Builders of mask, packaging and cable machines keep asking us for an air-powered scissor that bolts to a robot wrist or a cutting station. It has to snip elastic loops, cord, tape, fibre and thin wire, up to 100 cuts a minute. We'd sell about 1,200 a year from the catalogue, in ones and fives. Blades wear out first, so a fitter must be able to swap them at the machine with hand tools, without opening the air side. Please aim for €85 to make. Customers will reorder blades for years, so watch their cost most.

At 5 bar I need 5.5 N m on the blades right through the cut, which is about 180 N at 30 mm from the pivot. The tips should open at least 15 mm, with 35 mm of usable cutting length, and reach at least 60 mm past the body. The blades must stand 250 N on an edge, 35 mm from the pivot. Keep it under 500 g, inside a 40 x 40 mm square, and under 250 mm long with its air connector. Customers' brackets take four M4 screws, 28 mm across the tool and 30 mm along it, and they want to mount it by any of its four sides.

The host supplies clean, lightly oiled air at 4 to 6 bar through one 6 mm tube, from a 3/2 valve throttled so that closing takes about 0.1 s. Our stock connectors have R1/8 taper threads. When the emergency stop vents the line, the blades must open by themselves. Anything holding air gets a 9 bar proof test. No electrics on the tool. We have lathes, mills, printers, a press brake and a welding bench, and the usual outside suppliers for moulding, stamping, castings, forgings, extrusions, springs, rubber, heat treatment, grinding and coatings.

## Design

**What the cut asks for**

The blade needs 5.5 N m at 5 bar until it is shut, inside a 40 mm square. Strength is judged at 6 bar, with 250 N on an edge 35 mm from the pivot. One tube and a venting valve mean that air closes the blades and springs open them.

**The body is the cylinder**

A bought compact cylinder would save boring work, but one of 32 mm bore is wider than 40 mm. One of 25 mm gives only 245 N at 5 bar. I bore the tool's own 36 mm square body to 30 mm instead: 0.5 MPa x 707 mm² = 353 N, or 424 N at 6 bar.

The return spring takes 51 N at rest and 83 N at the end of the 10 mm stroke (3.2 N/mm, compressed 16 and 26 mm). That leaves 302 and 270 N. A 25 mm bore with the same spring would leave 162 N, or about 3.3 N m at the end. A 32 mm bore would leave only 0.5 mm beside the M4 holes; 30 mm leaves 1.5 mm.

**One blade moves, pushed by a wedge**

Two moving blades would need a second cam, tail and spring. With one fixed, the cutting line also stays put for the robot.

A pinned link from piston to blade would lose less to friction, but its pin would sit inside the nose and have to come out at every blade change. A wedge on the push rod only touches the blade's tail, so the blade set slides out forwards. I accept the friction.

The wedge is hollow, with a 50 mm radius. Its slope is 44 degrees where the cut starts and 58 degrees where it ends. Before friction that gives an effective lever of 38 mm open and 32 mm shut. A straight wedge over the same travel would give 31 and 38 mm, weakest at the heel, where thick work is cut.

Frictionless torque is 302 N x 38.3 mm = 11.6 N m open and 270 N x 32.4 mm = 8.7 N m shut. With a friction coefficient of 0.15 I estimate 6.4 and 5.5 N m. The wedge must be greased.

**Carrying the wedge's side load**

At 6 bar the wedge starts with 424 - 51 = 373 N, so the tail pushes the rod down with up to 373 / tan 44° = 386 N. The contact is 12.3 mm ahead of the bush and 5.1 mm below the axis, and the piston's guide ring is 49.9 mm behind the bush's front edge. The ring therefore carries (386 x 12.3 + 373 x 5.1) / 49.9 = 133 N and the bush 519 N.

The bush is phosphor bronze, and a PTFE ring keeps the aluminium piston's lands 0.2 mm off the bore. The tail's 3 mm nose presses on the wedge at about 1,000 MPa (537 N over 6.1 mm, the rod's chord at that height), so the rod is case-hardened and the moving blade hardened through.

Two unequal flats on the rod run in an offset guide. They keep the wedge upright, bar it from entering upside down, and let the spring chamber breathe into the slot.

**Blades that meet at one point**

The blades reach 66 mm from the pivot and open 15.5 degrees, so the tips part by 66 x sin 15.5° = 17.6 mm. The open edges cross 24.4 mm from the pivot, which leaves 41.6 mm for cutting. At full stroke the tips pass each other by 1.15 mm.

Each inner face is hollowed 0.25 mm behind a 0.8 mm land. Each edge leans 0.16 mm toward the other at its tip, so they bear only where they cross. A curved washer under the pivot bolt's head presses them together with about 50 N.

**Holding a set that must come out**

Two cross screws would be the plain way to hold the fixed blade's shank. Ahead of the blade spring's pocket the shank has room for them at most 7.5 mm apart, and 250 N on the edge, 45.5 mm ahead of the front one, would put 1,517 N on an M3 screw. Instead, a 6 mm tenon on the shank enters a reamed seat in the slot's end wall, 24.4 mm behind a 4 mm pin. The tenon takes 250 x 45.5 / 24.4 = 466 N and the pin 716 N. The M3 lock screw only presses the 9.5 mm shank against one cheek of the 10 mm slot.

Bending at the tenon's root is 466 N x 3.7 mm / 20.9 mm³ = 83 MPa, before the notch effect of its 2 mm radius.

**Processes the price allows**

The blades are tool steel O1, investment cast. The fixed one has a 9.5 mm shank and a 4.5 mm blade, so milling from plate would cut away half the thickness over most of its length. Forging dies are hard to repay at 1,200 a year; a wax die asks less. Only the working faces, holes and edges are then milled or ground. The fixed blade is hardened ahead of the pivot only, so that tenon and thread stay tough.

Body, cap and piston are cut from 6061-T6 bar without dedicated dies. O-rings, guide ring, connector, plug, nut, washers and lock screw are bought.

**Air, assembly and blade changes**

The cap has two Rp1/8 ports, one on the axis with the push-in connector and one at the side with a plug. There are no cables.

The bush is pressed in from the rear. The return spring follows, then the piston with its rod, bumper, seal and guide ring, turned by a slot until the flats enter their guide. The cap closes the bore.

The blade set is built on the bench: spring between the blades, pivot bolt turned until the edges bear from heel to tip, nut tightened. It slides in from the front, and the pin and lock screw hold it with removable threadlocker. A blade change undoes those two with hexagon keys.

**Check against the brief**

- Torque, 5.5 N m at 5 bar: to be tested. The estimate has no margin at the shut end, and dry running would miss it. If it falls short, the wedge needs a larger radius, which shifts torque from the open end to the shut one.
- Tip opening 17.6 mm, cutting length 41.6 mm, reach 71.5 mm (69 mm for the moving blade when open): met.
- 250 N on an edge: met by calculation. The moving blade's heel sees about 100 MPa (250 N x 23.5 mm / 59 mm³), the tenon 83 MPa, the shank at its spring pocket about 140 MPa (466 N x 13.4 mm / 45 mm³), and the pin about 240 MPa in bending. Soft O1 yields at about 350 MPa, which leaves room for a notch factor of 2, and 42CrMo4 at 900 MPa once quenched and tempered.
- Size: met, 218.5 mm long and 36 x 36 mm.
- Mass under 500 g: about 440 g estimated, to be weighed.
- M4 pattern on all four sides, 6 mm tube, R1/8 connector, no electrics: met.
- 9 bar: hoop stress beside the cap's seal is 0.9 x 16.25 / 1.75 = 8 MPa, and beside the M4 holes 0.9 x 15 / 1.5 = 9 MPa. 6061-T6 yields at about 240 MPa, so strength is met. Leakage is to be tested.
- Opening when vented: one spring returns the piston and another opens the blade; free return is to be tested.
- 100 cuts a minute: closing in 0.1 s leaves 0.5 s to vent and return; to be tested.
- Blade change with hand tools, air side closed: met.
- €85: not costed, nor is the blades' reorder cost; both need quotes before release, the blades' first. Cast blades, a body that is its own cylinder, bar stock and standard bought parts serve it.

The weak spot is the blow when a hard cut breaks through and the tail strikes the shank. I estimate up to 1,500 N on the tenon, or 266 MPa before the notch effect. Cuts that nearly stall the tool at 6 bar bring the tenon's root and the rim of the spring's pocket about to their fatigue limits. The valve must stay throttled, and a set that snaps wire all day needs an endurance test. Before that, the tenon and the metal round the pocket must be thickened, or a buffer added to take the blow. The blade spring also has little fatigue margin, at up to 690 MPa. Its life has to be worked out from the wire's fatigue data, as has the return spring's, at up to about 670 MPa.

design.py (build123d, millimetres) builds the pieces and their assembly, and ends with product, the parts list, where each made piece names the folder of its shop programs. Its other words: bodies: what moves as one, the first standing still; joins: how the copies of a body hold; joints: a tree, each at 0 in the pose drawn; flexible: thin and springy; stops: copies that meet at the end of a range; followers: pushed along until they touch; springs: their two ends; order: each copy with the way it comes from, and how far; show: about six seconds of the product at work; stands: false if it is held, hung or bolted down; mounted: what a wall, door or bench holds; part_of: the larger machine; yearly: how many are made in a year; spec: the ratings, loads, sizes and flows of such a product; drives: what moves each axis; tools: tool points with their payload.

FILE: design.py
"""Single-acting pneumatic scissor end effector.

Air behind the piston drives the push rod's curved wedge under the tail of the moving blade, which shears past the
fixed blade. When the line is vented, one spring returns the piston and another opens the blade.
x runs from the body's rear face to the tips; the blades' shear plane is y = 0.
"""
from math import cos, pi, radians, sin, sqrt, tan

from build123d import *


# Body, outside
SIDE = 36
AXIS_Z = SIDE / 2
BODY_L = 109
SQUARE_L = 64
NOSE_W = 26
NOSE_BLEND_R = 10
NOSE_TIP_H = 10
NOSE_SLANT = 55
SLANT_X = BODY_L - (SIDE - NOSE_TIP_H) / tan(radians(NOSE_SLANT))
BLEND_X = SQUARE_L + sqrt(NOSE_BLEND_R**2 - (NOSE_BLEND_R - (SIDE - NOSE_W) / 2) ** 2)
SLOT_W = 10
SLOT_X = 82
EDGE_BREAK = 0.4
LEAD_IN = 0.5
ROOT_R = 0.5  # inside corners of hardened pieces

# Threads: diameter, pitch
M3, M4, M6, M8 = (3, 0.5), (4, 0.7), (6, 1), (8, 1.25)
CAP_THREAD = (32, 1)
PIVOT_THREAD = (8, 1)  # in the fixed blade, where the bolt bends most
PORT = (9.73, 0.907)  # ISO 7-1: Rp1/8 ports take the R1/8 taper of fitting and plug
DRILL_POINT = 140

# Mounting faces: four M4 holes on 28 x 30 in each, staggered so that they miss each other in the corners
MOUNT_ACROSS, MOUNT_ALONG = 28, 30
MOUNT_SIDE_X, MOUNT_TOP_X = 18, 23
MOUNT_THREAD_L, MOUNT_DRILL_L = 5.5, 7
MOUNT_SINK_D = 4.6
MOUNT_FACES = [(Plane.XY.rotated((turn, 0, 0)).offset(SIDE / 2), first_x)
               for turn, first_x in ((0, MOUNT_TOP_X), (90, MOUNT_SIDE_X), (180, MOUNT_TOP_X), (270, MOUNT_SIDE_X))]

# Blade seat: the shank's tenon in the slot's end wall and the cross pin carry the blade set between them
TENON_D, TENON_COLLAR_D, TENON_Z, TENON_SEAT_L = 6, 7, 31, 5
TENON_ROOT_R, TENON_RUN_OUT = 2, 0.8  # its root takes the tail's blow when a cut breaks through
TENON_END_GAP = 0.2  # pushed home, the shank's hole lies within the pin's lead-in
SEAT_PLAY = 0.03
SEAT_Z = 30
PIN_X, PIN_D = 104, 4
PIN_SHOULDER_Y = -8
PIN_PROUD, PIN_SUNK = 2.5, 0.2
PIN_KEY, PIN_SOCKET_L, PIN_DRILL_L = 2, 2.5, 3.5
PIN_RELIEF_D, PIN_RELIEF_L, PIN_RIM_D = 2.3, 1.5, 3.7
LOCK_X = 96.5
LOCK_SCREW_L, LOCK_SPOT_D, LOCK_SPOT_L = 10, 3.5, 0.5  # its tip only presses the shank on the near cheek
SMALL_LEAD_IN = 0.3

# Cylinder
BORE, BORE_L, STROKE = 30, 54, 10
MOUTH_D, MOUTH_L = 32.5, 3  # land for the cap's O-ring
THREAD_END_X, RELIEF_D, RELIEF_L = 12, 32.4, 2
SEAL_RAMP_L = 1.5
RUNNING_PLAY = 0.04

# Rod bush
BUSH_D, BUSH_L, BUSH_PRESS = 16, 15, 0.04
BUSH_FLANGE_D, BUSH_FLANGE_L = 19.5, 3  # the flange centres the spring and stops the piston
BUSH_SEAT_X = BORE_L + BUSH_L + 1
BUSH_DRILL_D, BUSH_DRILL_X = 15.5, BUSH_SEAT_X + 1
POCKET_X, POCKET_Z, POCKET_H, POCKET_R = 78.5, 17, 19, 4.3  # the slot runs on inside, round the tail's nose
GUIDE_X, GUIDE_W = BUSH_SEAT_X + 0.5, 9  # off centre, so that it takes the rod's flats one way up only

# Cap
CAP_D, CAP_L, CAP_EDGE = 35.5, 20, 1
SPIGOT_L = 11
CAP_GROOVE_D, CAP_GROOVE_W = 30.1, 2
CAP_SEAL = (30, 1.5)
CAP_HOLLOW_D, CAP_HOLLOW_L = 23, 2  # shallow: less air is there to expand when a cut breaks through
PORT_DRILL_D, PORT_THREAD_L = 8.6, 9.3  # Rp1/8: 7.4 of full thread, and two pitches of the tap's lead
SIDE_PORT_DRILL_L, SIDE_PASSAGE_D, SIDE_PASSAGE_X = 12, 4, -8  # the passage misses the axial thread
SIDE_PORT_X, SIDE_PORT_TURN = -10, 20
SIDE_PORT_SPOT_D, SIDE_PORT_SPOT_L = 12, 1.3
SPANNER_HOLE_D, SPANNER_HOLE_L, SPANNER_PITCH = 4, 4, 26  # for a pin spanner
PLUG_L, PLUG_KEY, PLUG_SOCKET_L = 6.5, 5, 4

# Push-in fitting, R1/8 for 6 mm tube
TUBE_D, FITTING_BORE = 6, 5
FITTING_AF, FITTING_HEX_L, FITTING_BARREL_L = 12, 5, 3.5
FITTING_THREAD_L, FITTING_PROUD, FITTING_TURN = 9.5, 4, 12
FITTING_SLEEVE_D, FITTING_SLEEVE_L = 9.7, 2.8
FITTING_RIM_L, FITTING_SEAM = 1, 0.3
RING_D, RING_L, RING_STEM_D, RING_STEM_L, RING_GAP = 11.7, 2.2, 7.6, 4.5, 0.5
RING_BARB_D, RING_BARB_L = 8.2, 1

# Piston
PISTON_D, PISTON_L = BORE - 0.4, 12  # only its seal and guide ring, both greased, touch the bore
PISTON_PAD_D, PISTON_PAD_L = 26, 4  # rests on the cap
PISTON_SLOT_W, PISTON_SLOT_L = 2.5, 2  # for the driver that holds the piston and turns the wedge upright
PISTON_LAND = 1.6
GUIDE_GROOVE_D, GUIDE_GROOVE_W = 26.9, 4  # ISO 10766 housing
GUIDE_RING_W, GUIDE_RING_PLAY, GUIDE_RING_GAP = 3.9, 0.06, 1.5
BUMPER_D, BUMPER_BORE, BUMPER_L = 18, 11.6, 3  # 90 Shore A, stretched over the rod
PISTON_GROOVE_D, PISTON_GROOVE_W = 25.8, 3.2
PISTON_SEAL = (25, 2.5)
PISTON_FRONT_X = SPIGOT_L + PISTON_PAD_L + PISTON_L
PISTON_SEAL_X = PISTON_FRONT_X - PISTON_LAND - PISTON_GROOVE_W / 2
GUIDE_RING_X = PISTON_FRONT_X - PISTON_L + PISTON_LAND + GUIDE_GROOVE_W / 2
PISTON_BOSS_X = BORE_L - BUSH_FLANGE_L - STROKE - BUMPER_L
PISTON_THREAD_L, PISTON_DRILL_L = 18, 22
RETURN_SPRING = {"wire": 2, "outer": 24.5, "active_coils": 4.5, "free_length": 43,
                 "fitted_length": BORE_L - PISTON_FRONT_X}  # preloaded to three times the seal's drag

# Blades, each about the pivot with its tip on +x and the shear face on z = 0
PIVOT_X, PIVOT_Z = 114.5, 9.5
PIVOT_D = PIVOT_THREAD[0]
OPENING = 15.5
SWING = 16.5  # the tips cross by 1.1 mm at full stroke
BLADE_L, BLADE_BACK, BLADE_T = 66, 9.2, 4.5
BLADE_CURVE_X, TIP_H = 39, 1
EDGE_RAKE = 4.5
HEEL_X, FIXED_HEEL_X, PLUNGE_R = 9.5, 12, 2
FLANK_ANGLE, FLANK_START = 18, 0.8  # the wide bevel, and its thickness on the line of the edge
EDGE_ANGLE = 60
SET_X, SET_ANGLE = 20, 0.2  # from here each edge leans toward the other blade, 0.16 at its tip
HOLLOW_X, HOLLOW_W, HOLLOW_R, EDGE_LAND = 14, 14, 100, 0.8  # hollow faces: the edges bear only where they cross
HOLLOW_CENTRE = Vector(EDGE_LAND + HOLLOW_W / 2, -sqrt(HOLLOW_R**2 - (HOLLOW_W / 2) ** 2))  # milled
BACK_R = 0.6

# Fixed blade's shank
SHANK_END_X, SHANK_TOP, SHANK_END_H = -30, 26.2, 7.5
SHANK_CROWN_X, NECK_SLANT = -2, 65
SHANK_CROWN_R, NECK_R, SHANK_CORNER_R, SHANK_EDGE_R = 5, 16, 1.5, 1
SHANK_TAPER = 12
SHANK_STEP_SLANT = 27
SHANK_STEP_X = -7
SEAM_W, SEAM_H = 1.2, 0.2  # the die's parting line along the shank's back
STOP_OPENING = OPENING + 1.5  # with the wedge away, the tail's root meets a flat on the fixed blade
STOP_CORNER_R, STOP_CHAMFER = 2.5, 0.8
OVERRUN = 1.9  # past the stroke's end, the tail's nose meets the solid end of the shank

# Moving blade's tail
TAIL_W = 9.5
TAIL_NOSE, TAIL_NOSE_R = Vector(-29, 13.8), 3
CAM_PAD_ANGLE, CAM_PAD_W = 197, 3  # the part of the nose that the wedge runs on is machined
TAIL_SLANT, CHIN_SLANT, CHIN_R = 40.5, 23, 14
TAIL_ROOT_X = -10.5
TAIL_TOP_SLANT = SHANK_TAPER + OPENING  # parallel to the shank when open
TAIL_STEP_X, TAIL_STEP_SLANT = -12, 30

# Blade spring, upright: 11 N open and 20 N shut, 370 to 690 MPa
BLADE_SPRING = {"wire": 0.8, "outer": 6.5, "active_coils": 14.5, "free_length": 29.5, "fitted_length": 22.5}
SPRING_POCKET_D = 7
SPRING_ROCK = 22  # the tail's pocket is milled at two angles, which leaves a ridge for the foot to rock on
SPRING_FLARE, SPRING_SEAT_L = 20, 3.5  # below its seat the shank's pocket opens forward, as the foot swings
SPRING_FOOT = Vector(-21.5, 1.5)
SPRING_HEAD = SPRING_FOOT + Vector(0, BLADE_SPRING["fitted_length"])

# Push rod
ROD_D, FLAT_PLAY = 12, 0.2
ROD_FLATS = (FLAT_PLAY - SLOT_W / 2, GUIDE_W - SLOT_W / 2 - FLAT_PLAY)  # they also vent the spring chamber
ROD_GROUND_D = ROD_D - 0.08  # pressing closes the bush's bore by 0.02
ROD_PILOT_D, ROD_PILOT_L, ROD_THREAD_L = ROD_GROUND_D + RUNNING_PLAY, 3, 12
ROD_RELIEF_D, ROD_RELIEF_L = 6.2, 2.5
ROD_ROUND_L = ROD_PILOT_L + BUMPER_L
ROD_X = PISTON_BOSS_X - ROD_PILOT_L

# The wedge is hollow, gentlest at its tip, so that the leverage is greatest where thick work is cut.
# Its arc touches the tail's nose at both ends of the stroke; places are along and above the rod, from its shoulder.
WEDGE_R, WEDGE_LAND = 50, 0.4
NOSE_OPEN = Vector(PIVOT_X - ROD_X, PIVOT_Z - AXIS_Z) + TAIL_NOSE.rotate(Axis.Z, OPENING)
NOSE_SHUT = Vector(PIVOT_X - ROD_X - STROKE, PIVOT_Z - AXIS_Z) + TAIL_NOSE.rotate(Axis.Z, OPENING - SWING)
NOSE_RISE = NOSE_SHUT - NOSE_OPEN
WEDGE_CENTRE = (NOSE_OPEN + NOSE_RISE / 2 + NOSE_RISE.normalized().rotate(Axis.Z, -90)
                * sqrt((WEDGE_R - TAIL_NOSE_R) ** 2 - (NOSE_RISE.length / 2) ** 2))
ROD_L = WEDGE_CENTRE.X - sqrt(WEDGE_R**2 - (WEDGE_CENTRE.Y + ROD_GROUND_D / 2 - WEDGE_LAND) ** 2)

# Pivot: the bolt is screwed into the fixed blade until the edges bear from heel to tip, and jammed by its nut at 5 N m.
# The spring washer presses the edges together with 50 N; the bolt's flange stops a cut from forcing them apart.
BOLT_HEAD_D, BOLT_HEAD_L, BOLT_AF, BOLT_FLAT_L = 9, 6.4, 6, 3.5
BOLT_FLANGE_D, BOLT_FLANGE_L = 11.5, 1.5
WASHER_D, WASHER_BORE, WASHER_T = 12, 6.4, 1.6
WAVE_BORE, WAVE_T, WAVE_H, WAVE_GAP = 8.2, 0.5, 0.74, 0.52  # the washer is bowed higher than its gap
BOLT_L, BOLT_JOURNAL_L, BOLT_NECK_D = 16.5, BLADE_T, 7.4
BOLT_STEP_L, BOLT_RUN_OUT = 9.1, 1.5  # it steps down to the nut's M6 just short of the washer
NUT_AF, NUT_L = 10, 5.2

PIN_BODY_L = NOSE_W / 2 - PIN_SUNK - PIN_SHOULDER_Y
PIN_THREAD_L = NOSE_W / 2 + PIN_PROUD + PIN_SHOULDER_Y
LOCK_TIP_Y = BLADE_T - LOCK_SPOT_L
TENON_L = PIVOT_X + SHANK_END_X - SLOT_X + TENON_SEAT_L - TENON_END_GAP
FITTING_X = -CAP_L - FITTING_PROUD
FITTING_L = FITTING_HEX_L + FITTING_BARREL_L + FITTING_SLEEVE_L

UP = (Align.CENTER, Align.CENTER, Align.MIN)
DOWN = (Align.CENTER, Align.CENTER, Align.MAX)


def way(angle):
    """Unit vector in the plane, at an angle from +x."""
    return Vector(cos(radians(angle)), sin(radians(angle)))


def meet(a, a_angle, b, b_angle):
    """Where two lines cross, each given by a point and an angle."""
    return a + way(a_angle) * ((b - a).cross(way(b_angle)).Z / way(a_angle).cross(way(b_angle)).Z)


def corner(sketch, point):
    return sketch.vertices().sort_by_distance(Vector(point))[0]


def half_section(points, plane=Plane.XZ):
    """Sketch of a turned piece from (radius, z) points."""
    with BuildSketch(plane) as section:
        with BuildLine():
            Polyline(*points, close=True)
        make_face()
    return section.sketch


def point_length(d):
    return d / 2 / tan(radians(DRILL_POINT / 2))


def mount_spots(first_x):
    """One face's holes: (x, offset from the middle of the face)."""
    return [(first_x, -MOUNT_ACROSS / 2), (first_x, MOUNT_ACROSS / 2),
            (first_x + MOUNT_ALONG, MOUNT_ACROSS / 2), (first_x + MOUNT_ALONG, -MOUNT_ACROSS / 2)]


def make_body():
    """Cylinder and forked nose in one, with the bore along x."""
    half = SIDE / 2
    with BuildPart() as body:
        # Plan: the square part blends into the nose
        with BuildSketch():
            with BuildLine():
                Polyline((0, 0), (0, half), (SQUARE_L, half))
                RadiusArc((SQUARE_L, half), (BLEND_X, NOSE_W / 2), -NOSE_BLEND_R)
                Polyline((BLEND_X, NOSE_W / 2), (BODY_L, NOSE_W / 2), (BODY_L, 0))
                mirror(about=Plane.XZ)
            make_face()
        extrude(amount=half, both=True)
        # Slant that clears the pivot
        with BuildSketch(Plane.XZ):
            Polygon((SLANT_X, -half), (BODY_L, -half), (BODY_L, half - NOSE_TIP_H), align=None)
        extrude(amount=half, both=True, mode=Mode.SUBTRACT)
        obtuse = (body.edges().filter_by(Axis.Z).filter_by_position(Axis.X, SQUARE_L - 1, BLEND_X + 1)
                  + body.edges().filter_by(Axis.Y).filter_by(lambda e: e.center().X > 1 and e.center().Z < half - 1))
        chamfer([e for e in body.edges() if e not in obtuse], EDGE_BREAK)
        # Seal land, cap thread, relief, bore and bush seat
        thread_r, core_r = CAP_THREAD[0] / 2, (CAP_THREAD[0] - CAP_THREAD[1]) / 2
        ramp_x = THREAD_END_X + RELIEF_L
        revolve(half_section([
            (0, 0), (0, MOUTH_D / 2 + SMALL_LEAD_IN), (LEAD_IN, MOUTH_D / 2), (MOUTH_L, MOUTH_D / 2),
            (MOUTH_L + MOUTH_D / 2 - thread_r, thread_r), (THREAD_END_X, thread_r), (THREAD_END_X, RELIEF_D / 2),
            (ramp_x, RELIEF_D / 2), (ramp_x, core_r), (ramp_x + SEAL_RAMP_L, BORE / 2), (BORE_L, BORE / 2),
            (BORE_L, BUSH_D / 2 + LEAD_IN), (BORE_L + LEAD_IN, BUSH_D / 2), (BUSH_SEAT_X, BUSH_D / 2),
            (BUSH_SEAT_X, BUSH_DRILL_D / 2), (BUSH_DRILL_X, BUSH_DRILL_D / 2), (BUSH_DRILL_X, 0)], Plane.XY),
            Axis.X, mode=Mode.SUBTRACT)
        # Blade slot, its pocket for the tail, and the guide for the rod's flats
        with Locations(Plane.YZ.offset(SLOT_X)):
            Box(SLOT_W, SIDE, BODY_L - SLOT_X, align=UP, mode=Mode.SUBTRACT)
        for floor_x, width in ((POCKET_X, SLOT_W), (GUIDE_X, GUIDE_W)):
            with BuildSketch(Plane.YZ.offset(floor_x)), Locations(((width - SLOT_W) / 2, POCKET_Z - AXIS_Z)):
                RectangleRounded(width, POCKET_H, POCKET_R)
            extrude(amount=SLOT_X - floor_x, mode=Mode.SUBTRACT)
        # Reamed seat for the shank's tenon
        with Locations(Location((SLOT_X, 0, TENON_Z - AXIS_Z), (0, 90, 0))):
            Cylinder(TENON_D / 2, TENON_SEAT_L, align=DOWN, mode=Mode.SUBTRACT)
            Cone(TENON_D / 2, TENON_D / 2 + SMALL_LEAD_IN, SMALL_LEAD_IN, align=DOWN, mode=Mode.SUBTRACT)
        # Lead-in for the shank
        with BuildSketch():
            with Locations((BODY_L, 0)):
                RegularPolygon(SLOT_W / 2 + EDGE_BREAK, 4)
        extrude(amount=half, mode=Mode.SUBTRACT)
        # Mounting holes
        core = M4[0] - M4[1]
        for face, first_x in MOUNT_FACES:
            with Locations(face), Locations(*mount_spots(first_x)):
                CounterSinkHole(M4[0] / 2, MOUNT_SINK_D / 2, MOUNT_THREAD_L, 90)
                Cylinder(core / 2, MOUNT_DRILL_L, align=DOWN, mode=Mode.SUBTRACT)
                with Locations((0, 0, -MOUNT_DRILL_L)):
                    Cone(0, core / 2, point_length(core), align=DOWN, mode=Mode.SUBTRACT)
        # Retaining pin: reamed from the far cheek, tapped in the near one. Lock screw: tapped in the far cheek
        with Locations(Location((PIN_X, NOSE_W / 2, SEAT_Z - AXIS_Z), (-90, 0, 0))):
            CounterSinkHole(PIN_D / 2, PIN_D / 2 + SMALL_LEAD_IN, NOSE_W / 2 - PIN_SHOULDER_Y, 90)
        with Locations(Location((PIN_X, -NOSE_W / 2, SEAT_Z - AXIS_Z), (90, 0, 0)),
                       Location((LOCK_X, NOSE_W / 2, SEAT_Z - AXIS_Z), (-90, 0, 0))):
            CounterSinkHole(M3[0] / 2, M3[0] / 2 + SMALL_LEAD_IN, NOSE_W / 2, 90)
    return body.part


def make_cap():
    """Screwed end cap; its shoulder is z = 0, its side port looks along +x."""
    r, thread_r, pitch = CAP_D / 2, CAP_THREAD[0] / 2, CAP_THREAD[1]
    floor, port_end = SPIGOT_L - CAP_HOLLOW_L, PORT_THREAD_L - CAP_L
    with BuildPart() as cap:
        revolve(half_section([
            (PORT[0] / 2 + SMALL_LEAD_IN, -CAP_L), (r - CAP_EDGE, -CAP_L), (r, CAP_EDGE - CAP_L),
            (r, -SMALL_LEAD_IN), (r - SMALL_LEAD_IN, 0), (CAP_GROOVE_D / 2, 0), (CAP_GROOVE_D / 2, CAP_GROOVE_W),
            (thread_r, CAP_GROOVE_W), (thread_r, SPIGOT_L - pitch), (thread_r - pitch, SPIGOT_L),
            (CAP_HOLLOW_D / 2, SPIGOT_L), (CAP_HOLLOW_D / 2, floor), (PORT_DRILL_D / 2, floor),
            (PORT_DRILL_D / 2, port_end), (PORT[0] / 2, port_end), (PORT[0] / 2, SMALL_LEAD_IN - CAP_L)]), Axis.Z)
        # Side port: spot face, thread, and the drilling into the axial port
        with Locations(Location((r, 0, SIDE_PORT_X), (0, 90, 0))):
            Cylinder(SIDE_PORT_SPOT_D / 2, SIDE_PORT_SPOT_L, align=DOWN, mode=Mode.SUBTRACT)
            Cylinder(PORT_DRILL_D / 2, SIDE_PORT_DRILL_L, align=DOWN, mode=Mode.SUBTRACT)
            with Locations((0, 0, -SIDE_PORT_SPOT_L)):
                CounterSinkHole(PORT[0] / 2, PORT[0] / 2 + SMALL_LEAD_IN, PORT_THREAD_L, 90)
        with Locations(Location((r, 0, SIDE_PASSAGE_X), (0, 90, 0))):
            Cylinder(SIDE_PASSAGE_D / 2, r, align=DOWN, mode=Mode.SUBTRACT)
        with Locations((0, SPANNER_PITCH / 2, -CAP_L), (0, -SPANNER_PITCH / 2, -CAP_L)):
            Cylinder(SPANNER_HOLE_D / 2, SPANNER_HOLE_L, align=UP, mode=Mode.SUBTRACT)
    return cap.part


def make_piston():
    """Piston with its stop boss; the boss's face is z = 0."""
    r, boss_r, core = PISTON_D / 2, BUSH_FLANGE_D / 2, round(M8[0] - M8[1], 1)
    front, rear = PISTON_FRONT_X - PISTON_BOSS_X, SPIGOT_L - PISTON_BOSS_X
    with BuildPart() as piston:
        Cylinder(boss_r, -front, align=DOWN)
        with Locations((0, 0, front)):
            Cylinder(r, PISTON_L, align=DOWN)
        with Locations((0, 0, rear)):
            Cylinder(PISTON_PAD_D / 2, PISTON_PAD_L, align=UP)
        chamfer([face.outer_wire().edge() for face in piston.faces().filter_by(Plane.XY)], LEAD_IN)
        for x, root_d, width in ((PISTON_SEAL_X, PISTON_GROOVE_D, PISTON_GROOVE_W),
                                 (GUIDE_RING_X, GUIDE_GROOVE_D, GUIDE_GROOVE_W)):
            with BuildSketch(Plane.XY.offset(x - PISTON_BOSS_X)):
                Circle(BORE)
                Circle(root_d / 2, mode=Mode.SUBTRACT)
            extrude(amount=width / 2, both=True, mode=Mode.SUBTRACT)
        with Locations((0, 0, rear)):
            Box(BORE, PISTON_SLOT_W, PISTON_SLOT_L, align=UP, mode=Mode.SUBTRACT)
        # Pilot and thread for the rod
        CounterSinkHole(ROD_PILOT_D / 2, ROD_PILOT_D / 2 + SMALL_LEAD_IN, ROD_PILOT_L, 90)
        Cylinder(M8[0] / 2, PISTON_THREAD_L, align=DOWN, mode=Mode.SUBTRACT)
        Cylinder(core / 2, PISTON_DRILL_L, align=DOWN, mode=Mode.SUBTRACT)
        with Locations((0, 0, -PISTON_DRILL_L)):
            Cone(0, core / 2, point_length(core), align=DOWN, mode=Mode.SUBTRACT)
    return piston.part


def make_push_rod():
    """Hardened rod with two unequal flats and a hollow wedge; its shoulder is z = 0, the wedge's tip lies toward +x."""
    r, thread_r = ROD_GROUND_D / 2, M8[0] / 2
    with BuildPart() as rod:
        revolve(half_section([
            (0, -ROD_THREAD_L), (thread_r - 1, -ROD_THREAD_L), (thread_r, 1 - ROD_THREAD_L),
            (thread_r, -ROD_RELIEF_L), (ROD_RELIEF_D / 2, -ROD_RELIEF_L), (ROD_RELIEF_D / 2, 0),
            (r - SMALL_LEAD_IN, 0), (r, SMALL_LEAD_IN), (r, ROD_L), (0, ROD_L)]), Axis.Z)
        fillet(rod.edges().filter_by(GeomType.CIRCLE).filter_by(lambda e: abs(2 * e.radius - ROD_RELIEF_D) < 0.01), ROOT_R)
        with BuildSketch(Plane.YZ), Locations((ROD_FLATS[0] - ROD_D, ROD_ROUND_L), (ROD_FLATS[1], ROD_ROUND_L)):
            RectangleRounded(ROD_D, ROD_L, ROOT_R, align=Align.MIN)
        extrude(amount=ROD_D, both=True, mode=Mode.SUBTRACT)
        # Wedge, with a lead-in toward each flat
        wheel = Plane((-WEDGE_CENTRE.Y, 0, WEDGE_CENTRE.X), x_dir=(-1, 0, 0), z_dir=(0, 0, -1))
        low, high = ROD_FLATS
        revolve(half_section([
            (0, low), (WEDGE_R + EDGE_BREAK, low), (WEDGE_R, low + EDGE_BREAK), (WEDGE_R, high - EDGE_BREAK),
            (WEDGE_R + EDGE_BREAK, high), (0, high)], wheel), Axis(wheel.origin, wheel.y_dir), mode=Mode.SUBTRACT)
    return rod.part


def make_bumper():
    """Rubber washer that cushions the end of the working stroke."""
    with BuildPart() as bumper:
        Cylinder(BUMPER_D / 2, BUMPER_L, align=UP)
        Hole(BUMPER_BORE / 2)
    return bumper.part


def make_rod_bush():
    """Flanged bronze bush; the flange seats on z = 0."""
    with BuildPart() as bush:
        Cylinder((BUSH_D + BUSH_PRESS) / 2, BUSH_L, align=UP)
        Cylinder(BUSH_FLANGE_D / 2, BUSH_FLANGE_L, align=DOWN)
        Hole(ROD_D / 2)
        levels = bush.edges().filter_by(GeomType.CIRCLE).group_by(Axis.Z)
        chamfer(levels[0] + levels[-1], LEAD_IN)
    return bush.part


def edge_point(x, side):
    """A point of the cutting edge. side: 1 for the moving blade, -1 for the fixed one."""
    return Vector(x, -side * (BLADE_L - x) * tan(radians(EDGE_RAKE)))


def edge_plane(x, side):
    """Square to the set edge at x. Its x runs toward the blade's back and its y into the metal."""
    along = way(side * EDGE_RAKE) - Vector(0, 0, side * tan(radians(SET_ANGLE)))
    return Plane(edge_point(SET_X, side), x_dir=way(side * (90 + EDGE_RAKE)), z_dir=along).offset((x - SET_X) / along.X)


def sharpened(casting, heel_x, side):
    """A blade with its set, its hollow and the bevel of its edge."""
    edge = edge_plane(SET_X, side)
    with BuildPart(mode=Mode.PRIVATE) as blade:
        shear_face = casting.faces().filter_by(Plane.XY).sort_by(lambda face: abs(face.center().Z))[0]
        extrude(shear_face, 1, dir=(0, 0, -side))
        split(bisect_by=Plane(edge.origin, z_dir=edge.y_dir))
        add(casting)
        with BuildSketch(edge_plane(HOLLOW_X, side)), Locations(HOLLOW_CENTRE):
            Circle(HOLLOW_R)
        extrude(amount=BLADE_L, mode=Mode.SUBTRACT)
        with BuildSketch(edge_plane(heel_x, side)):
            Polygon((0, 0), (BLADE_T / tan(radians(EDGE_ANGLE)), BLADE_T), (-1, BLADE_T), (-1, 0), align=None)
        extrude(amount=BLADE_L, mode=Mode.SUBTRACT)
    return blade.part


def spring_pocket(floor, angle):
    """The room for one end of the blade spring, from the middle of its floor along an angle."""
    with BuildPart(Plane(floor, x_dir=way(angle - 90), z_dir=way(angle)), mode=Mode.PRIVATE) as pocket:
        Cylinder(SPRING_POCKET_D / 2, BLADE_BACK, align=UP)
        fillet(pocket.faces().sort_by_distance(floor)[0].edges(), ROOT_R)
    return pocket.part


def flank_offcut(heel_x, side, stock):
    """The room over a blade's wide bevel, which runs out in a radius at the heel."""
    slope = way(side * (90 + EDGE_RAKE)) + Vector(0, 0, side * tan(radians(FLANK_ANGLE)))
    plane = Plane(edge_point(heel_x, side) + Vector(0, 0, side * FLANK_START), x_dir=way(side * EDGE_RAKE), z_dir=-slope)
    with BuildPart(mode=Mode.PRIVATE) as offcut:
        with BuildSketch(plane):
            RectangleRounded(BLADE_L, SLOT_W, PLUNGE_R, align=Align.MIN)
            if stock:
                with Locations((PLUNGE_R, 0)):
                    Rectangle(BLADE_L, stock, align=Align.MIN, mode=Mode.SUBTRACT)
        extrude(amount=2 * BLADE_BACK, both=True)
    return offcut.part


def point_offcut(side):
    """The corner that falls away where a blade's back curves to its point."""
    start, tip = (BLADE_CURVE_X, side * BLADE_BACK), (BLADE_L, side * TIP_H)
    with BuildSketch() as offcut:
        with BuildLine():
            TangentArc(start, tip, tangent=(1, 0))
            Polyline(tip, (BLADE_L, side * 2 * BLADE_BACK), (BLADE_CURVE_X, side * 2 * BLADE_BACK), start)
        make_face()
    return offcut.sketch


NECK = meet(Vector(SHANK_CROWN_X, SHANK_TOP), -NECK_SLANT, Vector(BLADE_L, 0), -EDGE_RAKE)
FIXED_EDGE_X = NECK.X + NECK_R * tan(radians(NECK_SLANT - EDGE_RAKE) / 2) + 0.5
SHANK_HEEL = Vector(SHANK_END_X, SHANK_TOP - SHANK_END_H)
SHANK_STEP = meet(SHANK_HEEL, -SHANK_TAPER, Vector(SHANK_STEP_X, 0), 90)
TENON_ROOT = Vector(SHANK_END_X, TENON_Z - PIVOT_Z)
STOP_FLAT = way(STOP_OPENING) * TAIL_ROOT_X


def fixed_blade_casting(stock=0.0):
    """The fixed blade without its holes and edge, with stock on the shear face, the flank, the seat and the tenon."""
    crown, end = Vector(SHANK_CROWN_X, SHANK_TOP), Vector(SHANK_END_X, SHANK_TOP)
    stop = Vector(-BLADE_BACK, -BLADE_BACK)
    throat = meet(SHANK_HEEL, -SHANK_TAPER, stop, 90)
    with BuildPart() as blade:
        with BuildSketch(Plane.XY.offset(-BLADE_T)) as outline:
            with BuildLine():
                Polyline(stop, (BLADE_L, -BLADE_BACK), (BLADE_L, 0), NECK, crown, end, SHANK_HEEL, throat, close=True)
            make_face()
            fillet(corner(outline, stop), STOP_CORNER_R)
            fillet(corner(outline, NECK), NECK_R)
            fillet(corner(outline, crown), SHANK_CROWN_R)
            fillet([corner(outline, p) for p in (end, SHANK_HEEL, throat)], SHANK_CORNER_R)
        extrude(amount=BLADE_T + SLOT_W / 2, dir=(0, 0, 1))
        # The shank's back is rounded on both sides
        rims = blade.edges().group_by(Axis.Z)
        fillet([e for e in rims[0] + rims[-1] if e.center().X < BLADE_L - 1], SHANK_EDGE_R)
        if stock:
            extrude(blade.faces().sort_by(Axis.Z)[-1], stock)
        extrude(point_offcut(-1), SLOT_W, both=True, mode=Mode.SUBTRACT)
        # Only the shank keeps the full width: the moving blade lies in the rest
        with BuildSketch(Plane.XY.offset(stock)):
            step_top = meet(SHANK_STEP, SHANK_STEP_SLANT, Vector(BLADE_L + 1, 0), 90)
            step_end = meet(SHANK_STEP, SHANK_STEP_SLANT, end, 90)
            Polygon(step_top, step_end, (step_end.X, -2 * BLADE_BACK), (step_top.X, -2 * BLADE_BACK), align=None)
        extrude(amount=SLOT_W, dir=(0, 0, 1), mode=Mode.SUBTRACT)
        fillet(blade.edges().sort_by_distance(SHANK_STEP + Vector(0, 0, stock))[0], ROOT_R)
        add(flank_offcut(FIXED_HEEL_X, -1, stock), mode=Mode.SUBTRACT)
        back = blade.faces().sort_by(Axis.Y)[-1].bounding_box()
        with BuildSketch(Plane.YZ.offset(back.min.X)):
            Polygon((SHANK_TOP, -SEAM_W / 2), (SHANK_TOP + SEAM_H, 0), (SHANK_TOP, SEAM_W / 2), align=None)
        extrude(amount=back.size.X)
        # Tenon, cast as thick as its collar, which tapers off clear of the tail's nose
        with BuildPart(Plane(TENON_ROOT, x_dir=(0, 0, 1), z_dir=(-1, 0, 0))):
            Cone(TENON_D / 2, TENON_COLLAR_D / 2, SHANK_CORNER_R, align=DOWN)
            Cylinder(TENON_COLLAR_D / 2, TENON_L + stock, align=UP)
        if not stock:
            # Milled to size, with a wide radius that runs out in the shank's end
            with BuildSketch(Plane(TENON_ROOT, x_dir=(0, 1, 0))), Locations(((TENON_D - SEAT_PLAY) / 2, -TENON_RUN_OUT)):
                RectangleRounded(TENON_D, 2 * TENON_L, TENON_ROOT_R, align=Align.MIN)
            revolve(axis=Axis(TENON_ROOT, (1, 0, 0)), mode=Mode.SUBTRACT)
            chamfer(blade.edges().sort_by(Axis.X)[0], LEAD_IN)
    return blade.part


def make_fixed_blade():
    """The casting with its edge, the opening stop, the pivot's thread, and seats for the pin, lock screw and spring."""
    with BuildPart() as blade:
        add(sharpened(fixed_blade_casting(), FIXED_EDGE_X, -1))
        # Opening stop, chamfered to clear the radius at the tail's root
        with BuildSketch(Plane(STOP_FLAT, x_dir=way(STOP_OPENING), z_dir=way(STOP_OPENING - 90))):
            Polygon((-1, -BLADE_T), (0, -BLADE_T), (0, -STOP_CHAMFER), (STOP_CHAMFER, 0), (-1, 0), align=None)
        extrude(amount=BLADE_BACK, both=True, mode=Mode.SUBTRACT)
        CounterSinkHole(PIVOT_D / 2, PIVOT_D / 2 + SMALL_LEAD_IN, BLADE_T, 90)
        with Locations((PIN_X - PIVOT_X, SEAT_Z - PIVOT_Z, SLOT_W / 2)):
            CounterSinkHole(PIN_D / 2, PIN_D / 2 + SMALL_LEAD_IN, SLOT_W, 90)
        with Locations(Location((PIN_X - PIVOT_X, SEAT_Z - PIVOT_Z, -BLADE_T), (180, 0, 0))):
            CounterSinkHole(PIN_D / 2, PIN_D / 2 + SMALL_LEAD_IN, 1, 90)
        with Locations((LOCK_X - PIVOT_X, SEAT_Z - PIVOT_Z, -LOCK_TIP_Y)):
            Cylinder(LOCK_SPOT_D / 2, BLADE_T, align=DOWN, mode=Mode.SUBTRACT)
        add(spring_pocket(SPRING_HEAD, -90), mode=Mode.SUBTRACT)
        with BuildSketch(Plane(SPRING_HEAD - Vector(0, SPRING_SEAT_L), x_dir=(1, 0, 0), z_dir=(0, -1, 0))):
            Circle(SPRING_POCKET_D / 2)
        extrude(amount=BLADE_BACK, dir=way(SPRING_FLARE - 90), mode=Mode.SUBTRACT)
    return blade.part


def moving_blade_casting(stock=0.0):
    """The moving blade without its holes and edge, with stock on both sides, the flank and the tail's nose."""
    heel, back = edge_point(HEEL_X, 1), Vector(BLADE_L, BLADE_BACK)
    under = TAIL_NOSE + way(-90 - TAIL_SLANT) * TAIL_NOSE_R
    over = TAIL_NOSE + way(90 - TAIL_TOP_SLANT) * TAIL_NOSE_R
    chin, saddle = meet(under, -TAIL_SLANT, heel, CHIN_SLANT), meet(over, -TAIL_TOP_SLANT, back, 0)
    with BuildSketch() as outline:
        with BuildLine():
            Polyline(under, chin, heel, (BLADE_L, 0), back, saddle, over)
            ThreePointArc(over, TAIL_NOSE - Vector(TAIL_NOSE_R, 0), under)
        make_face()
        fillet([corner(outline, chin), corner(outline, saddle)], CHIN_R)
    with BuildPart() as blade:
        extrude(outline.sketch, BLADE_T, dir=(0, 0, 1))
        extrude(outline.sketch, TAIL_W / 2 + stock, dir=(0, 0, -1))
        fillet([e for e in blade.edges().group_by(Axis.Z)[-1] if e.center().X < BLADE_L - 1], BACK_R)
        if stock:
            extrude(blade.faces().sort_by(Axis.Z)[-1], stock)
            with BuildSketch(), Locations(Location(TAIL_NOSE, CAM_PAD_ANGLE)):
                Circle(TAIL_NOSE_R + stock)
                Rectangle(TAIL_W, CAM_PAD_W, align=(Align.MIN, Align.CENTER), mode=Mode.INTERSECT)
            extrude(amount=TAIL_W / 2 + stock, both=True)
        extrude(point_offcut(1), SLOT_W, both=True, mode=Mode.SUBTRACT)
        # Only the tail has the slot's width: the fixed blade lies in the rest
        with Locations((TAIL_ROOT_X, 0, -stock)):
            Box(2 * BLADE_L, BLADE_L, TAIL_W, align=(Align.MIN, Align.CENTER, Align.MAX), mode=Mode.SUBTRACT)
        fillet(blade.edges().sort_by_distance((TAIL_ROOT_X, 0, -stock))[0], ROOT_R)
        with BuildSketch():
            add(outline.sketch)
            with Locations(Location((TAIL_STEP_X, 0), -TAIL_STEP_SLANT)):
                Rectangle(BLADE_L, BLADE_L, align=(Align.MAX, Align.CENTER), mode=Mode.INTERSECT)
        extrude(amount=TAIL_W / 2 + stock, dir=(0, 0, 1))
        add(flank_offcut(HEEL_X, 1, stock), mode=Mode.SUBTRACT)
    return blade.part


def make_moving_blade():
    """The casting with its edge, its bearing bore and the spring's pocket."""
    with BuildPart() as blade:
        add(sharpened(moving_blade_casting(), HEEL_X + PLUNGE_R, 1))
        with Locations((0, 0, BLADE_T)):
            CounterSinkHole(PIVOT_D / 2, PIVOT_D / 2 + SMALL_LEAD_IN, BLADE_T, 90)
        for rock in (0, SPRING_ROCK):
            add(spring_pocket(SPRING_FOOT.rotate(Axis.Z, -OPENING), 90 - OPENING + rock), mode=Mode.SUBTRACT)
    return blade.part


def make_pivot_bolt():
    """Stepped, flanged bolt with two flats; the flange bears on z = 0."""
    journal_r = (PIVOT_D - RUNNING_PLAY) / 2
    stud_r, thread_r, head_r, flange_r = M6[0] / 2, PIVOT_THREAD[0] / 2, BOLT_HEAD_D / 2, BOLT_FLANGE_D / 2
    with BuildPart() as bolt:
        revolve(half_section([
            (0, -BOLT_L), (stud_r - LEAD_IN, -BOLT_L), (stud_r, LEAD_IN - BOLT_L), (stud_r, -BOLT_STEP_L),
            (thread_r - LEAD_IN, -BOLT_STEP_L), (thread_r, LEAD_IN - BOLT_STEP_L), (thread_r, -BOLT_JOURNAL_L),
            (journal_r, -BOLT_JOURNAL_L), (journal_r, -ROOT_R), (BOLT_NECK_D / 2 + ROOT_R, 0),
            (flange_r, 0), (flange_r, BOLT_FLANGE_L - LEAD_IN),
            (flange_r - LEAD_IN, BOLT_FLANGE_L), (head_r, BOLT_FLANGE_L), (head_r, BOLT_HEAD_L - LEAD_IN),
            (head_r - LEAD_IN, BOLT_HEAD_L), (0, BOLT_HEAD_L)]), Axis.Z)
        # Round neck under the flange, where the grinding wheel runs out
        with BuildSketch(Plane.XZ), Locations((BOLT_NECK_D / 2 + ROOT_R, -ROOT_R)):
            Circle(ROOT_R)
        revolve(axis=Axis.Z, mode=Mode.SUBTRACT)
        with Locations(*[(0, side * (BOLT_AF + BOLT_HEAD_D) / 2, BOLT_HEAD_L) for side in (1, -1)]):
            Box(BOLT_HEAD_D, BOLT_HEAD_D, BOLT_FLAT_L, align=DOWN, mode=Mode.SUBTRACT)
    return bolt.part


def make_retaining_pin():
    """Pin with a hexagon socket and an M3 end; its shoulder is z = 0."""
    r, thread_r = (PIN_D - SEAT_PLAY) / 2, M3[0] / 2
    with BuildPart() as pin:
        revolve(half_section([
            (0, -PIN_THREAD_L), (thread_r - LEAD_IN, -PIN_THREAD_L), (thread_r, LEAD_IN - PIN_THREAD_L),
            (thread_r, -PIN_RELIEF_L), (PIN_RELIEF_D / 2, -PIN_RELIEF_L), (PIN_RELIEF_D / 2, 0),
            (PIN_RIM_D / 2, 0), (r, LEAD_IN), (r, PIN_BODY_L), (0, PIN_BODY_L)]), Axis.Z)
        with Locations((0, 0, PIN_BODY_L)):
            Cylinder(PIN_KEY / 2, PIN_DRILL_L, align=DOWN, mode=Mode.SUBTRACT)
            with Locations((0, 0, -PIN_DRILL_L)):
                Cone(0, PIN_KEY / 2, point_length(PIN_KEY), align=DOWN, mode=Mode.SUBTRACT)
        with BuildSketch(Plane.XY.offset(PIN_BODY_L)):
            RegularPolygon((PIN_KEY + RUNNING_PLAY) / 2, 6, major_radius=False)
        extrude(amount=-PIN_SOCKET_L, mode=Mode.SUBTRACT)
    return pin.part


def coil(spring):
    with BuildPart() as tube:
        with BuildSketch():
            Circle(spring["outer"] / 2)
            Circle(spring["outer"] / 2 - spring["wire"], mode=Mode.SUBTRACT)
        extrude(amount=spring["fitted_length"])
    return tube.part


def make_return_spring():
    return coil(RETURN_SPRING)


def make_blade_spring():
    return coil(BLADE_SPRING)


# Bought parts

def make_fitting():
    """Body of the push-in fitting; the hexagon stands on z = 0."""
    r, barrel_top = FITTING_AF / 2, FITTING_HEX_L + FITTING_BARREL_L
    with BuildPart() as fitting:
        add(hexagon(FITTING_AF, FITTING_HEX_L))
        revolve(half_section([
            (0, -FITTING_THREAD_L), (PORT[0] / 2 - LEAD_IN, -FITTING_THREAD_L), (PORT[0] / 2, LEAD_IN - FITTING_THREAD_L),
            (PORT[0] / 2, FITTING_HEX_L), (r - 0.1, FITTING_HEX_L), (r - 0.1, barrel_top - 1), (r - 0.7, barrel_top),
            (FITTING_SLEEVE_D / 2, barrel_top), (FITTING_SLEEVE_D / 2, FITTING_L), (0, FITTING_L)]), Axis.Z)
        with BuildSketch(Plane.XZ), Locations((FITTING_SLEEVE_D / 2, FITTING_L - FITTING_RIM_L)):
            RegularPolygon(FITTING_SEAM, 4)
        revolve(axis=Axis.Z, mode=Mode.SUBTRACT)
        Hole(FITTING_BORE / 2)
        with Locations((0, 0, FITTING_L)):
            CounterBoreHole(TUBE_D / 2, RING_STEM_D / 2, RING_STEM_L, FITTING_L + 2)
        with Locations((0, 0, FITTING_L - RING_STEM_L)):
            Cylinder(RING_BARB_D / 2, RING_BARB_L + RING_GAP, align=UP, mode=Mode.SUBTRACT)
    return fitting.part


def make_release_ring():
    with BuildPart() as ring:
        Cylinder(RING_D / 2, RING_L, align=UP)
        fillet(ring.edges().filter_by(GeomType.CIRCLE), LEAD_IN)
        Cylinder(RING_STEM_D / 2, RING_STEM_L, align=DOWN)
        with Locations((0, 0, -RING_STEM_L)):
            Cone(RING_STEM_D / 2, RING_BARB_D / 2, RING_BARB_L, align=UP)
        Hole(TUBE_D / 2 + 0.1)
    return ring.part


def make_port_plug():
    with BuildPart() as plug:
        Cylinder(PORT[0] / 2, PLUG_L, align=DOWN)
        chamfer(plug.edges().filter_by(GeomType.CIRCLE), LEAD_IN)
        with BuildSketch():
            RegularPolygon(PLUG_KEY / 2, 6, major_radius=False)
        extrude(amount=-PLUG_SOCKET_L, mode=Mode.SUBTRACT)
    return plug.part


def make_lock_screw():
    """ISO 4762 M3."""
    head_d, head_l, key, socket_l = 5.5, 3, 2.5, 1.65
    with BuildPart() as screw:
        Cylinder(head_d / 2, head_l, align=UP)
        Cylinder(M3[0] / 2, LOCK_SCREW_L, align=DOWN)
        levels = screw.edges().filter_by(GeomType.CIRCLE).group_by(Axis.Z)
        chamfer(levels[0] + levels[-1], SMALL_LEAD_IN)
        with BuildSketch(Plane.XY.offset(head_l)):
            RegularPolygon(key / 2, 6, major_radius=False)
        extrude(amount=-socket_l, mode=Mode.SUBTRACT)
    return screw.part


def hexagon(across, length):
    """Hexagon with both ends chamfered at 30 degrees."""
    face_r, drop = across / 2 - 0.1, 2 * tan(radians(30))
    with BuildPart() as bar:
        with BuildSketch():
            RegularPolygon(across / 2, 6, major_radius=False)
        extrude(amount=length)
        revolve(half_section([(0, 0), (face_r, 0), (face_r + 2, drop), (face_r + 2, length - drop), (face_r, length),
                              (0, length)]), Axis.Z, mode=Mode.INTERSECT)
    return bar.part


def make_pivot_nut():
    with BuildPart() as nut:
        add(hexagon(NUT_AF, NUT_L))
        with Locations((0, 0, NUT_L), Rot(180, 0, 0)):
            CounterSinkHole(M6[0] / 2, M6[0] / 2 + SMALL_LEAD_IN, NUT_L, 90)
    return nut.part


def make_pivot_washer():
    with BuildPart() as washer:
        Cylinder(WASHER_D / 2, WASHER_T, align=UP)
        Hole(WASHER_BORE / 2)
    return washer.part


def make_wave_washer():
    """Curved spring washer at its free height, bowed about y; its crown touches z = 0."""
    bow = WAVE_H - WAVE_T
    radius = ((WASHER_D / 2) ** 2 + bow**2) / (2 * bow)
    with BuildPart() as washer:
        Cylinder(WASHER_D / 2, 4 * WAVE_H)
        Hole(WAVE_BORE / 2)
        with BuildSketch(Plane.XZ), Locations((0, radius)):
            Circle(radius)
            Circle(radius - WAVE_T, mode=Mode.SUBTRACT)
        extrude(amount=WASHER_D, both=True, mode=Mode.INTERSECT)
    return washer.part


def make_guide_ring():
    """Split on the slant, so that it springs over the piston's land."""
    with BuildPart() as ring:
        Cylinder((BORE - GUIDE_RING_PLAY) / 2, GUIDE_RING_W)
        Hole(GUIDE_GROOVE_D / 2)
        with Locations(Location((0, BORE / 2, 0), (0, 30, 0))):
            Box(GUIDE_RING_GAP, BORE / 2, BORE / 2, mode=Mode.SUBTRACT)
    return ring.part


def make_o_ring(bore, cord):
    with BuildPart() as ring:
        Torus((bore + cord) / 2, cord / 2)
    return ring.part


def forward(x):
    """On the cylinder's axis, with the piece's z toward the tips."""
    return Location((x, 0, AXIS_Z), (0, 90, 0))


def rearward(x):
    return Location((x, 0, AXIS_Z), (0, -90, 0))


def near(x, y, z):
    """With the piece's z toward -y."""
    return Location((x, y, z), (90, 0, 0))


def far(x, y, z):
    return Location((x, y, z), (-90, 0, 0))

if __name__ == "__main__":
    cap_place = forward(0) * Rot(0, 0, 180 - SIDE_PORT_TURN)
    blade_place = near(PIVOT_X, 0, PIVOT_Z)
    assembly = Compound(children=[
        Location((0, 0, AXIS_Z)) * make_body(),  # Body-1
        forward(BORE_L) * make_rod_bush(),  # Rod bush-1
        forward(PISTON_FRONT_X) * make_return_spring(),  # Return spring-1
        forward(PISTON_BOSS_X) * make_piston(),  # Piston-1
        forward(PISTON_SEAL_X) * make_o_ring(*PISTON_SEAL),  # Piston seal-1
        forward(GUIDE_RING_X) * make_guide_ring(),  # Guide ring-1
        forward(ROD_X) * make_push_rod(),  # Push rod-1
        forward(PISTON_BOSS_X) * make_bumper(),  # Bumper-1
        cap_place * make_cap(),  # Cap-1
        forward(CAP_GROOVE_W / 2) * make_o_ring(*CAP_SEAL),  # Cap seal-1
        cap_place * Location((CAP_D / 2 - SIDE_PORT_SPOT_L, 0, SIDE_PORT_X), (0, 90, 0)) * make_port_plug(),  # Port plug-1
        rearward(FITTING_X) * Rot(0, 0, FITTING_TURN) * make_fitting(),  # Fitting-1
        rearward(FITTING_X - FITTING_L - RING_GAP) * make_release_ring(),  # Release ring-1
        blade_place * make_fixed_blade(),  # Fixed blade-1
        blade_place * Rot(0, 0, OPENING) * make_moving_blade(),  # Moving blade-1
        blade_place * Location(SPRING_FOOT, (-90, 0, 0)) * make_blade_spring(),  # Blade spring-1
        near(PIVOT_X, -BLADE_T, PIVOT_Z) * make_wave_washer(),  # Wave washer-1
        near(PIVOT_X, -BLADE_T - WAVE_GAP, PIVOT_Z) * make_pivot_bolt(),  # Pivot bolt-1
        far(PIVOT_X, BLADE_T, PIVOT_Z) * make_pivot_washer(),  # Pivot washer-1
        far(PIVOT_X, BLADE_T + WASHER_T, PIVOT_Z) * make_pivot_nut(),  # Pivot nut-1
        far(PIN_X, PIN_SHOULDER_Y, SEAT_Z) * make_retaining_pin(),  # Retaining pin-1
        far(LOCK_X, LOCK_TIP_Y + LOCK_SCREW_L, SEAT_Z) * make_lock_screw(),  # Lock screw-1
    ])


def thread(size, start, end, male=False):
    return {"male": male, "d": size[0], "pitch": size[1], "from": list(start), "to": list(end)}


def on_blades(point):
    return [PIVOT_X + point.X, 0, PIVOT_Z + point.Y]


def thrust(bar):
    return round(bar / 10 * pi * BORE**2 / 4)


PUSH_IN = "straight push-in fitting R1/8 for 6 mm tube, 10 bar, sealant coated"
CUT_POINT = on_blades(edge_point(35, -1))

# Air: the host's 3/2 valve feeds 4 to 6 bar through a 6 mm tube to the fitting, and its emergency stop vents that
# line, so that the springs open the blades. The tool has no cables, boards or sensors.
product = {
    "name": "Pneumatic scissor end effector",
    "yearly": 1200,
    "pieces": {
        "Body": {"folder": "body", "material": "aluminium 6061-T6", "finish": "#a3ad94 paint", "threads": [
            thread(CAP_THREAD, (MOUTH_L, 0, 0), (THREAD_END_X, 0, 0)),
            *[thread(M4, face.from_local_coords((x, y, 0)), face.from_local_coords((x, y, -MOUNT_THREAD_L)))
              for face, first_x in MOUNT_FACES for x, y in mount_spots(first_x)],
            thread(M3, (PIN_X, PIN_SHOULDER_Y, SEAT_Z - AXIS_Z), (PIN_X, -NOSE_W / 2, SEAT_Z - AXIS_Z)),
            thread(M3, (LOCK_X, NOSE_W / 2, SEAT_Z - AXIS_Z), (LOCK_X, SLOT_W / 2, SEAT_Z - AXIS_Z))]},
        "Cap": {"folder": "cap", "material": "aluminium 6061-T6", "finish": "black anodised", "threads": [
            thread(CAP_THREAD, (0, 0, CAP_GROOVE_W), (0, 0, SPIGOT_L), male=True),
            thread(PORT, (0, 0, -CAP_L), (0, 0, PORT_THREAD_L - CAP_L)),
            thread(PORT, (CAP_D / 2 - SIDE_PORT_SPOT_L, 0, SIDE_PORT_X),
                   (CAP_D / 2 - SIDE_PORT_SPOT_L - PORT_THREAD_L, 0, SIDE_PORT_X))]},
        "Piston": {"folder": "piston", "material": "aluminium 6061-T6", "finish": "hard anodised aluminium",
                   "threads": [thread(M8, (0, 0, -ROD_PILOT_L), (0, 0, -PISTON_THREAD_L))]},
        "Push rod": {"folder": "push_rod", "material": "case-hardening steel 16MnCr5", "finish": "steel",
                     "threads": [thread(M8, (0, 0, -ROD_RELIEF_L), (0, 0, -ROD_THREAD_L), male=True)]},
        "Bumper": {"folder": "bumper", "material": "rubber NBR", "finish": "black rubber"},
        "Rod bush": {"folder": "rod_bush", "material": "phosphor bronze", "finish": "bronze"},
        "Return spring": {"folder": "return_spring", "material": "spring steel", "finish": "steel"},
        "Fixed blade": {"folder": "fixed_blade", "material": "tool steel O1", "finish": "#878382 steel",
                        "threads": [thread(PIVOT_THREAD, (0, 0, 0), (0, 0, -BLADE_T))]},
        "Moving blade": {"folder": "moving_blade", "material": "tool steel O1", "finish": "#878382 steel"},
        "Blade spring": {"folder": "blade_spring", "material": "spring steel", "finish": "steel"},
        "Pivot bolt": {"folder": "pivot_bolt", "material": "alloy steel 42CrMo4", "finish": "blackened steel",
                       "threads": [thread(PIVOT_THREAD, (0, 0, -BOLT_JOURNAL_L), (0, 0, -BOLT_STEP_L), male=True),
                                   thread(M6, (0, 0, -BOLT_STEP_L - BOLT_RUN_OUT), (0, 0, -BOLT_L), male=True)]},
        "Retaining pin": {"folder": "retaining_pin", "material": "alloy steel 42CrMo4", "finish": "blackened steel",
                          "threads": [thread(M3, (0, 0, -PIN_RELIEF_L), (0, 0, -PIN_THREAD_L), male=True)]},
        "Piston seal": {"bought": "ORING 25x2.5", "material": "rubber NBR"},
        "Guide ring": {"bought": "split piston guide ring 30 x 26.9 x 3.9, ISO 10766", "material": "PTFE",
                       "finish": "#6b5a3c plastic", "grams": 1.1, "flexible": True},
        "Cap seal": {"bought": "ORING 30x1.5", "material": "rubber NBR"},
        "Fitting": {"bought": PUSH_IN, "material": "brass", "finish": "nickel", "grams": 11,
                    "threads": [thread(PORT, (0, 0, 0), (0, 0, -FITTING_THREAD_L), male=True)]},
        "Release ring": {"bought": PUSH_IN, "material": "acetal (POM)", "finish": "#2b8fd0 plastic", "grams": 0.4},
        "Port plug": {"bought": "R1/8 hexagon socket taper plug, sealant coated", "material": "steel",
                      "finish": "blackened steel", "grams": 3,
                      "threads": [thread(PORT, (0, 0, 0), (0, 0, -PLUG_L), male=True)]},
        "Wave washer": {"bought": "curved spring washer 8.2 x 12 x 0.5, free height 0.74", "material": "spring steel",
                        "finish": "blackened steel", "grams": 0.25, "flexible": True},
        "Pivot washer": {"bought": "ISO7089 M6", "finish": "zinc steel"},
        "Pivot nut": {"bought": "ISO4032 M6", "finish": "zinc steel"},
        "Lock screw": {"bought": "ISO4762 M3x10", "finish": "blackened steel"},  # class 12.9, 0.6 N m
    },
    "bodies": {"frame": ["Body-1"], "piston": ["Piston-1", "Piston seal-1", "Guide ring-1", "Push rod-1", "Bumper-1"],
               "blade": ["Moving blade-1"]},
    "joins": [
        ["Rod bush-1", "Body-1", "press"],
        ["Bumper-1", "Push rod-1", "press"],
        ["Release ring-1", "Fitting-1", "snap"],  # captive in the fitting as sold, and slides to free the tube
        ["Push rod-1", "Piston-1", "glue"],
        ["Retaining pin-1", "Body-1", "glue"],
        ["Lock screw-1", "Body-1", "glue"],
    ],
    "joints": [
        {"name": "piston", "type": "slide", "on": "frame", "moves": "piston", "at": [PISTON_SEAL_X, 0, AXIS_Z],
         "axis": [1, 0, 0], "range": [0, STROKE]},
        # Shut, the two sets overlap by 0.3 at the tips; the blades' own spring and the spring washer take that up
        {"name": "blade", "type": "hinge", "on": "frame", "moves": "blade", "at": [PIVOT_X, 0, PIVOT_Z],
         "axis": [0, 1, 0], "range": [0, SWING + OVERRUN]},
    ],
    "stops": [{"joint": "piston", "at": 0, "between": ["Piston-1", "Cap-1"]},
              {"joint": "piston", "at": STROKE, "between": ["Bumper-1", "Rod bush-1"]}],
    "followers": [{"joint": "blade", "between": ["Moving blade-1", "Push rod-1"], "toward": -1}],
    "springs": [
        {"copy": "Return spring-1", "from": ["piston", [PISTON_FRONT_X, 0, AXIS_Z]], "to": ["frame", [BORE_L, 0, AXIS_Z]]},
        {"copy": "Blade spring-1", "from": ["blade", on_blades(SPRING_FOOT)], "to": ["frame", on_blades(SPRING_HEAD)]},
    ],
    # Thrust at 5 and 6 bar before springs and friction; the host's valve is throttled to this speed
    "drives": [{"joint": "piston", "by": ["Body-1", "Piston-1"], "rated": thrust(5), "peak": thrust(6), "speed": 100}],
    "tools": [{"on": "Fixed blade-1", "at": CUT_POINT, "payload_kg": 0}],  # it cuts, and carries nothing
    "order": [
        {"put": ["Body-1"]},
        {"put": ["Rod bush-1"], "from": [-1, 0, 0], "travel": 80},
        {"put": ["Return spring-1"], "from": [-1, 0, 0], "travel": 65},
        {"group": "piston and rod", "steps": [
            {"put": ["Piston-1"]},
            {"put": ["Push rod-1"], "from": [1, 0, 0], "travel": 25},
            {"put": ["Bumper-1"], "from": [1, 0, 0], "travel": 50},
            {"put": ["Piston seal-1"], "from": [-1, 0, 0], "travel": 20},
            {"put": ["Guide ring-1"], "from": [-1, 0, 0], "travel": 20}]},
        {"put": ["@piston and rod"], "from": [-1, 0, 0], "travel": 90},
        {"group": "end cap", "steps": [
            {"put": ["Cap-1"]},
            {"put": ["Cap seal-1"], "from": [1, 0, 0], "travel": 20}]},
        {"put": ["@end cap"], "from": [-1, 0, 0], "travel": 25},
        {"put": ["Port plug-1"], "from": [0, sin(radians(SIDE_PORT_TURN)), cos(radians(SIDE_PORT_TURN))], "travel": 20},
        {"put": ["Fitting-1", "Release ring-1"], "from": [-1, 0, 0], "travel": 20},
        {"group": "blade set", "steps": [
            {"put": ["Fixed blade-1"]},
            {"put": ["Blade spring-1"], "from": [0, 0, -1], "travel": 25},
            {"put": ["Moving blade-1"], "from": [0, 0, -1], "travel": 40},
            {"put": ["Wave washer-1"], "from": [0, -1, 0], "travel": 15},
            {"put": ["Pivot bolt-1"], "from": [0, -1, 0], "travel": 25},
            {"put": ["Pivot washer-1"], "from": [0, 1, 0], "travel": 15},
            {"put": ["Pivot nut-1"], "from": [0, 1, 0], "travel": 15}]},
        {"put": ["@blade set"], "from": [1, 0, 0], "travel": 45},
        {"put": ["Retaining pin-1"], "from": [0, 1, 0], "travel": 35},
        {"put": ["Lock screw-1"], "from": [0, 1, 0], "travel": 20},
    ],
    "show": [
        {"move": {"piston": STROKE}, "seconds": 1.5}, {"move": {"piston": 0}, "seconds": 1.5},
        {"move": {"piston": STROKE}, "seconds": 0.5}, {"move": {"piston": 0}, "seconds": 0.5},
        {"move": {"piston": STROKE}, "seconds": 0.5}, {"move": {"piston": 0}, "seconds": 0.5},
        {"move": {"piston": STROKE}, "seconds": 0.5}, {"move": {"piston": 0}, "seconds": 0.5},
    ],
    "stands": False,
    "mounted": ["Body-1"],
    "part_of": "robot or automatic cutting station",
    "spec": {
        "grams": 440,
        "size": [219, SIDE, SIDE],
        "mates": [["Body-1", "M4"], ["Cap-1", "G1/8"]],  # the ports are Rp1/8, of the same size and pitch
        "work": [{"drive": "piston", "by": "fluid", "out": "blade", "travel": OPENING, "newtons": 5500, "rated": thrust(5)}],
        "loads": [{"in": "Body-1", "bar": 9}, {"in": "Cap-1", "bar": 9},
                  {"on": "Fixed blade-1", "newtons": 250, "way": [0, 0, -1], "at": CUT_POINT}],
        # A dead end: the air leaves by the way that it came, and "out" is the room behind the piston
        "flows": [{"of": "air", "bar": 6, "in": [FITTING_X - FITTING_HEX_L, 0, AXIS_Z],
                   "out": [SPIGOT_L - 1, 0, AXIS_Z], "bore": 4}],
    },
}
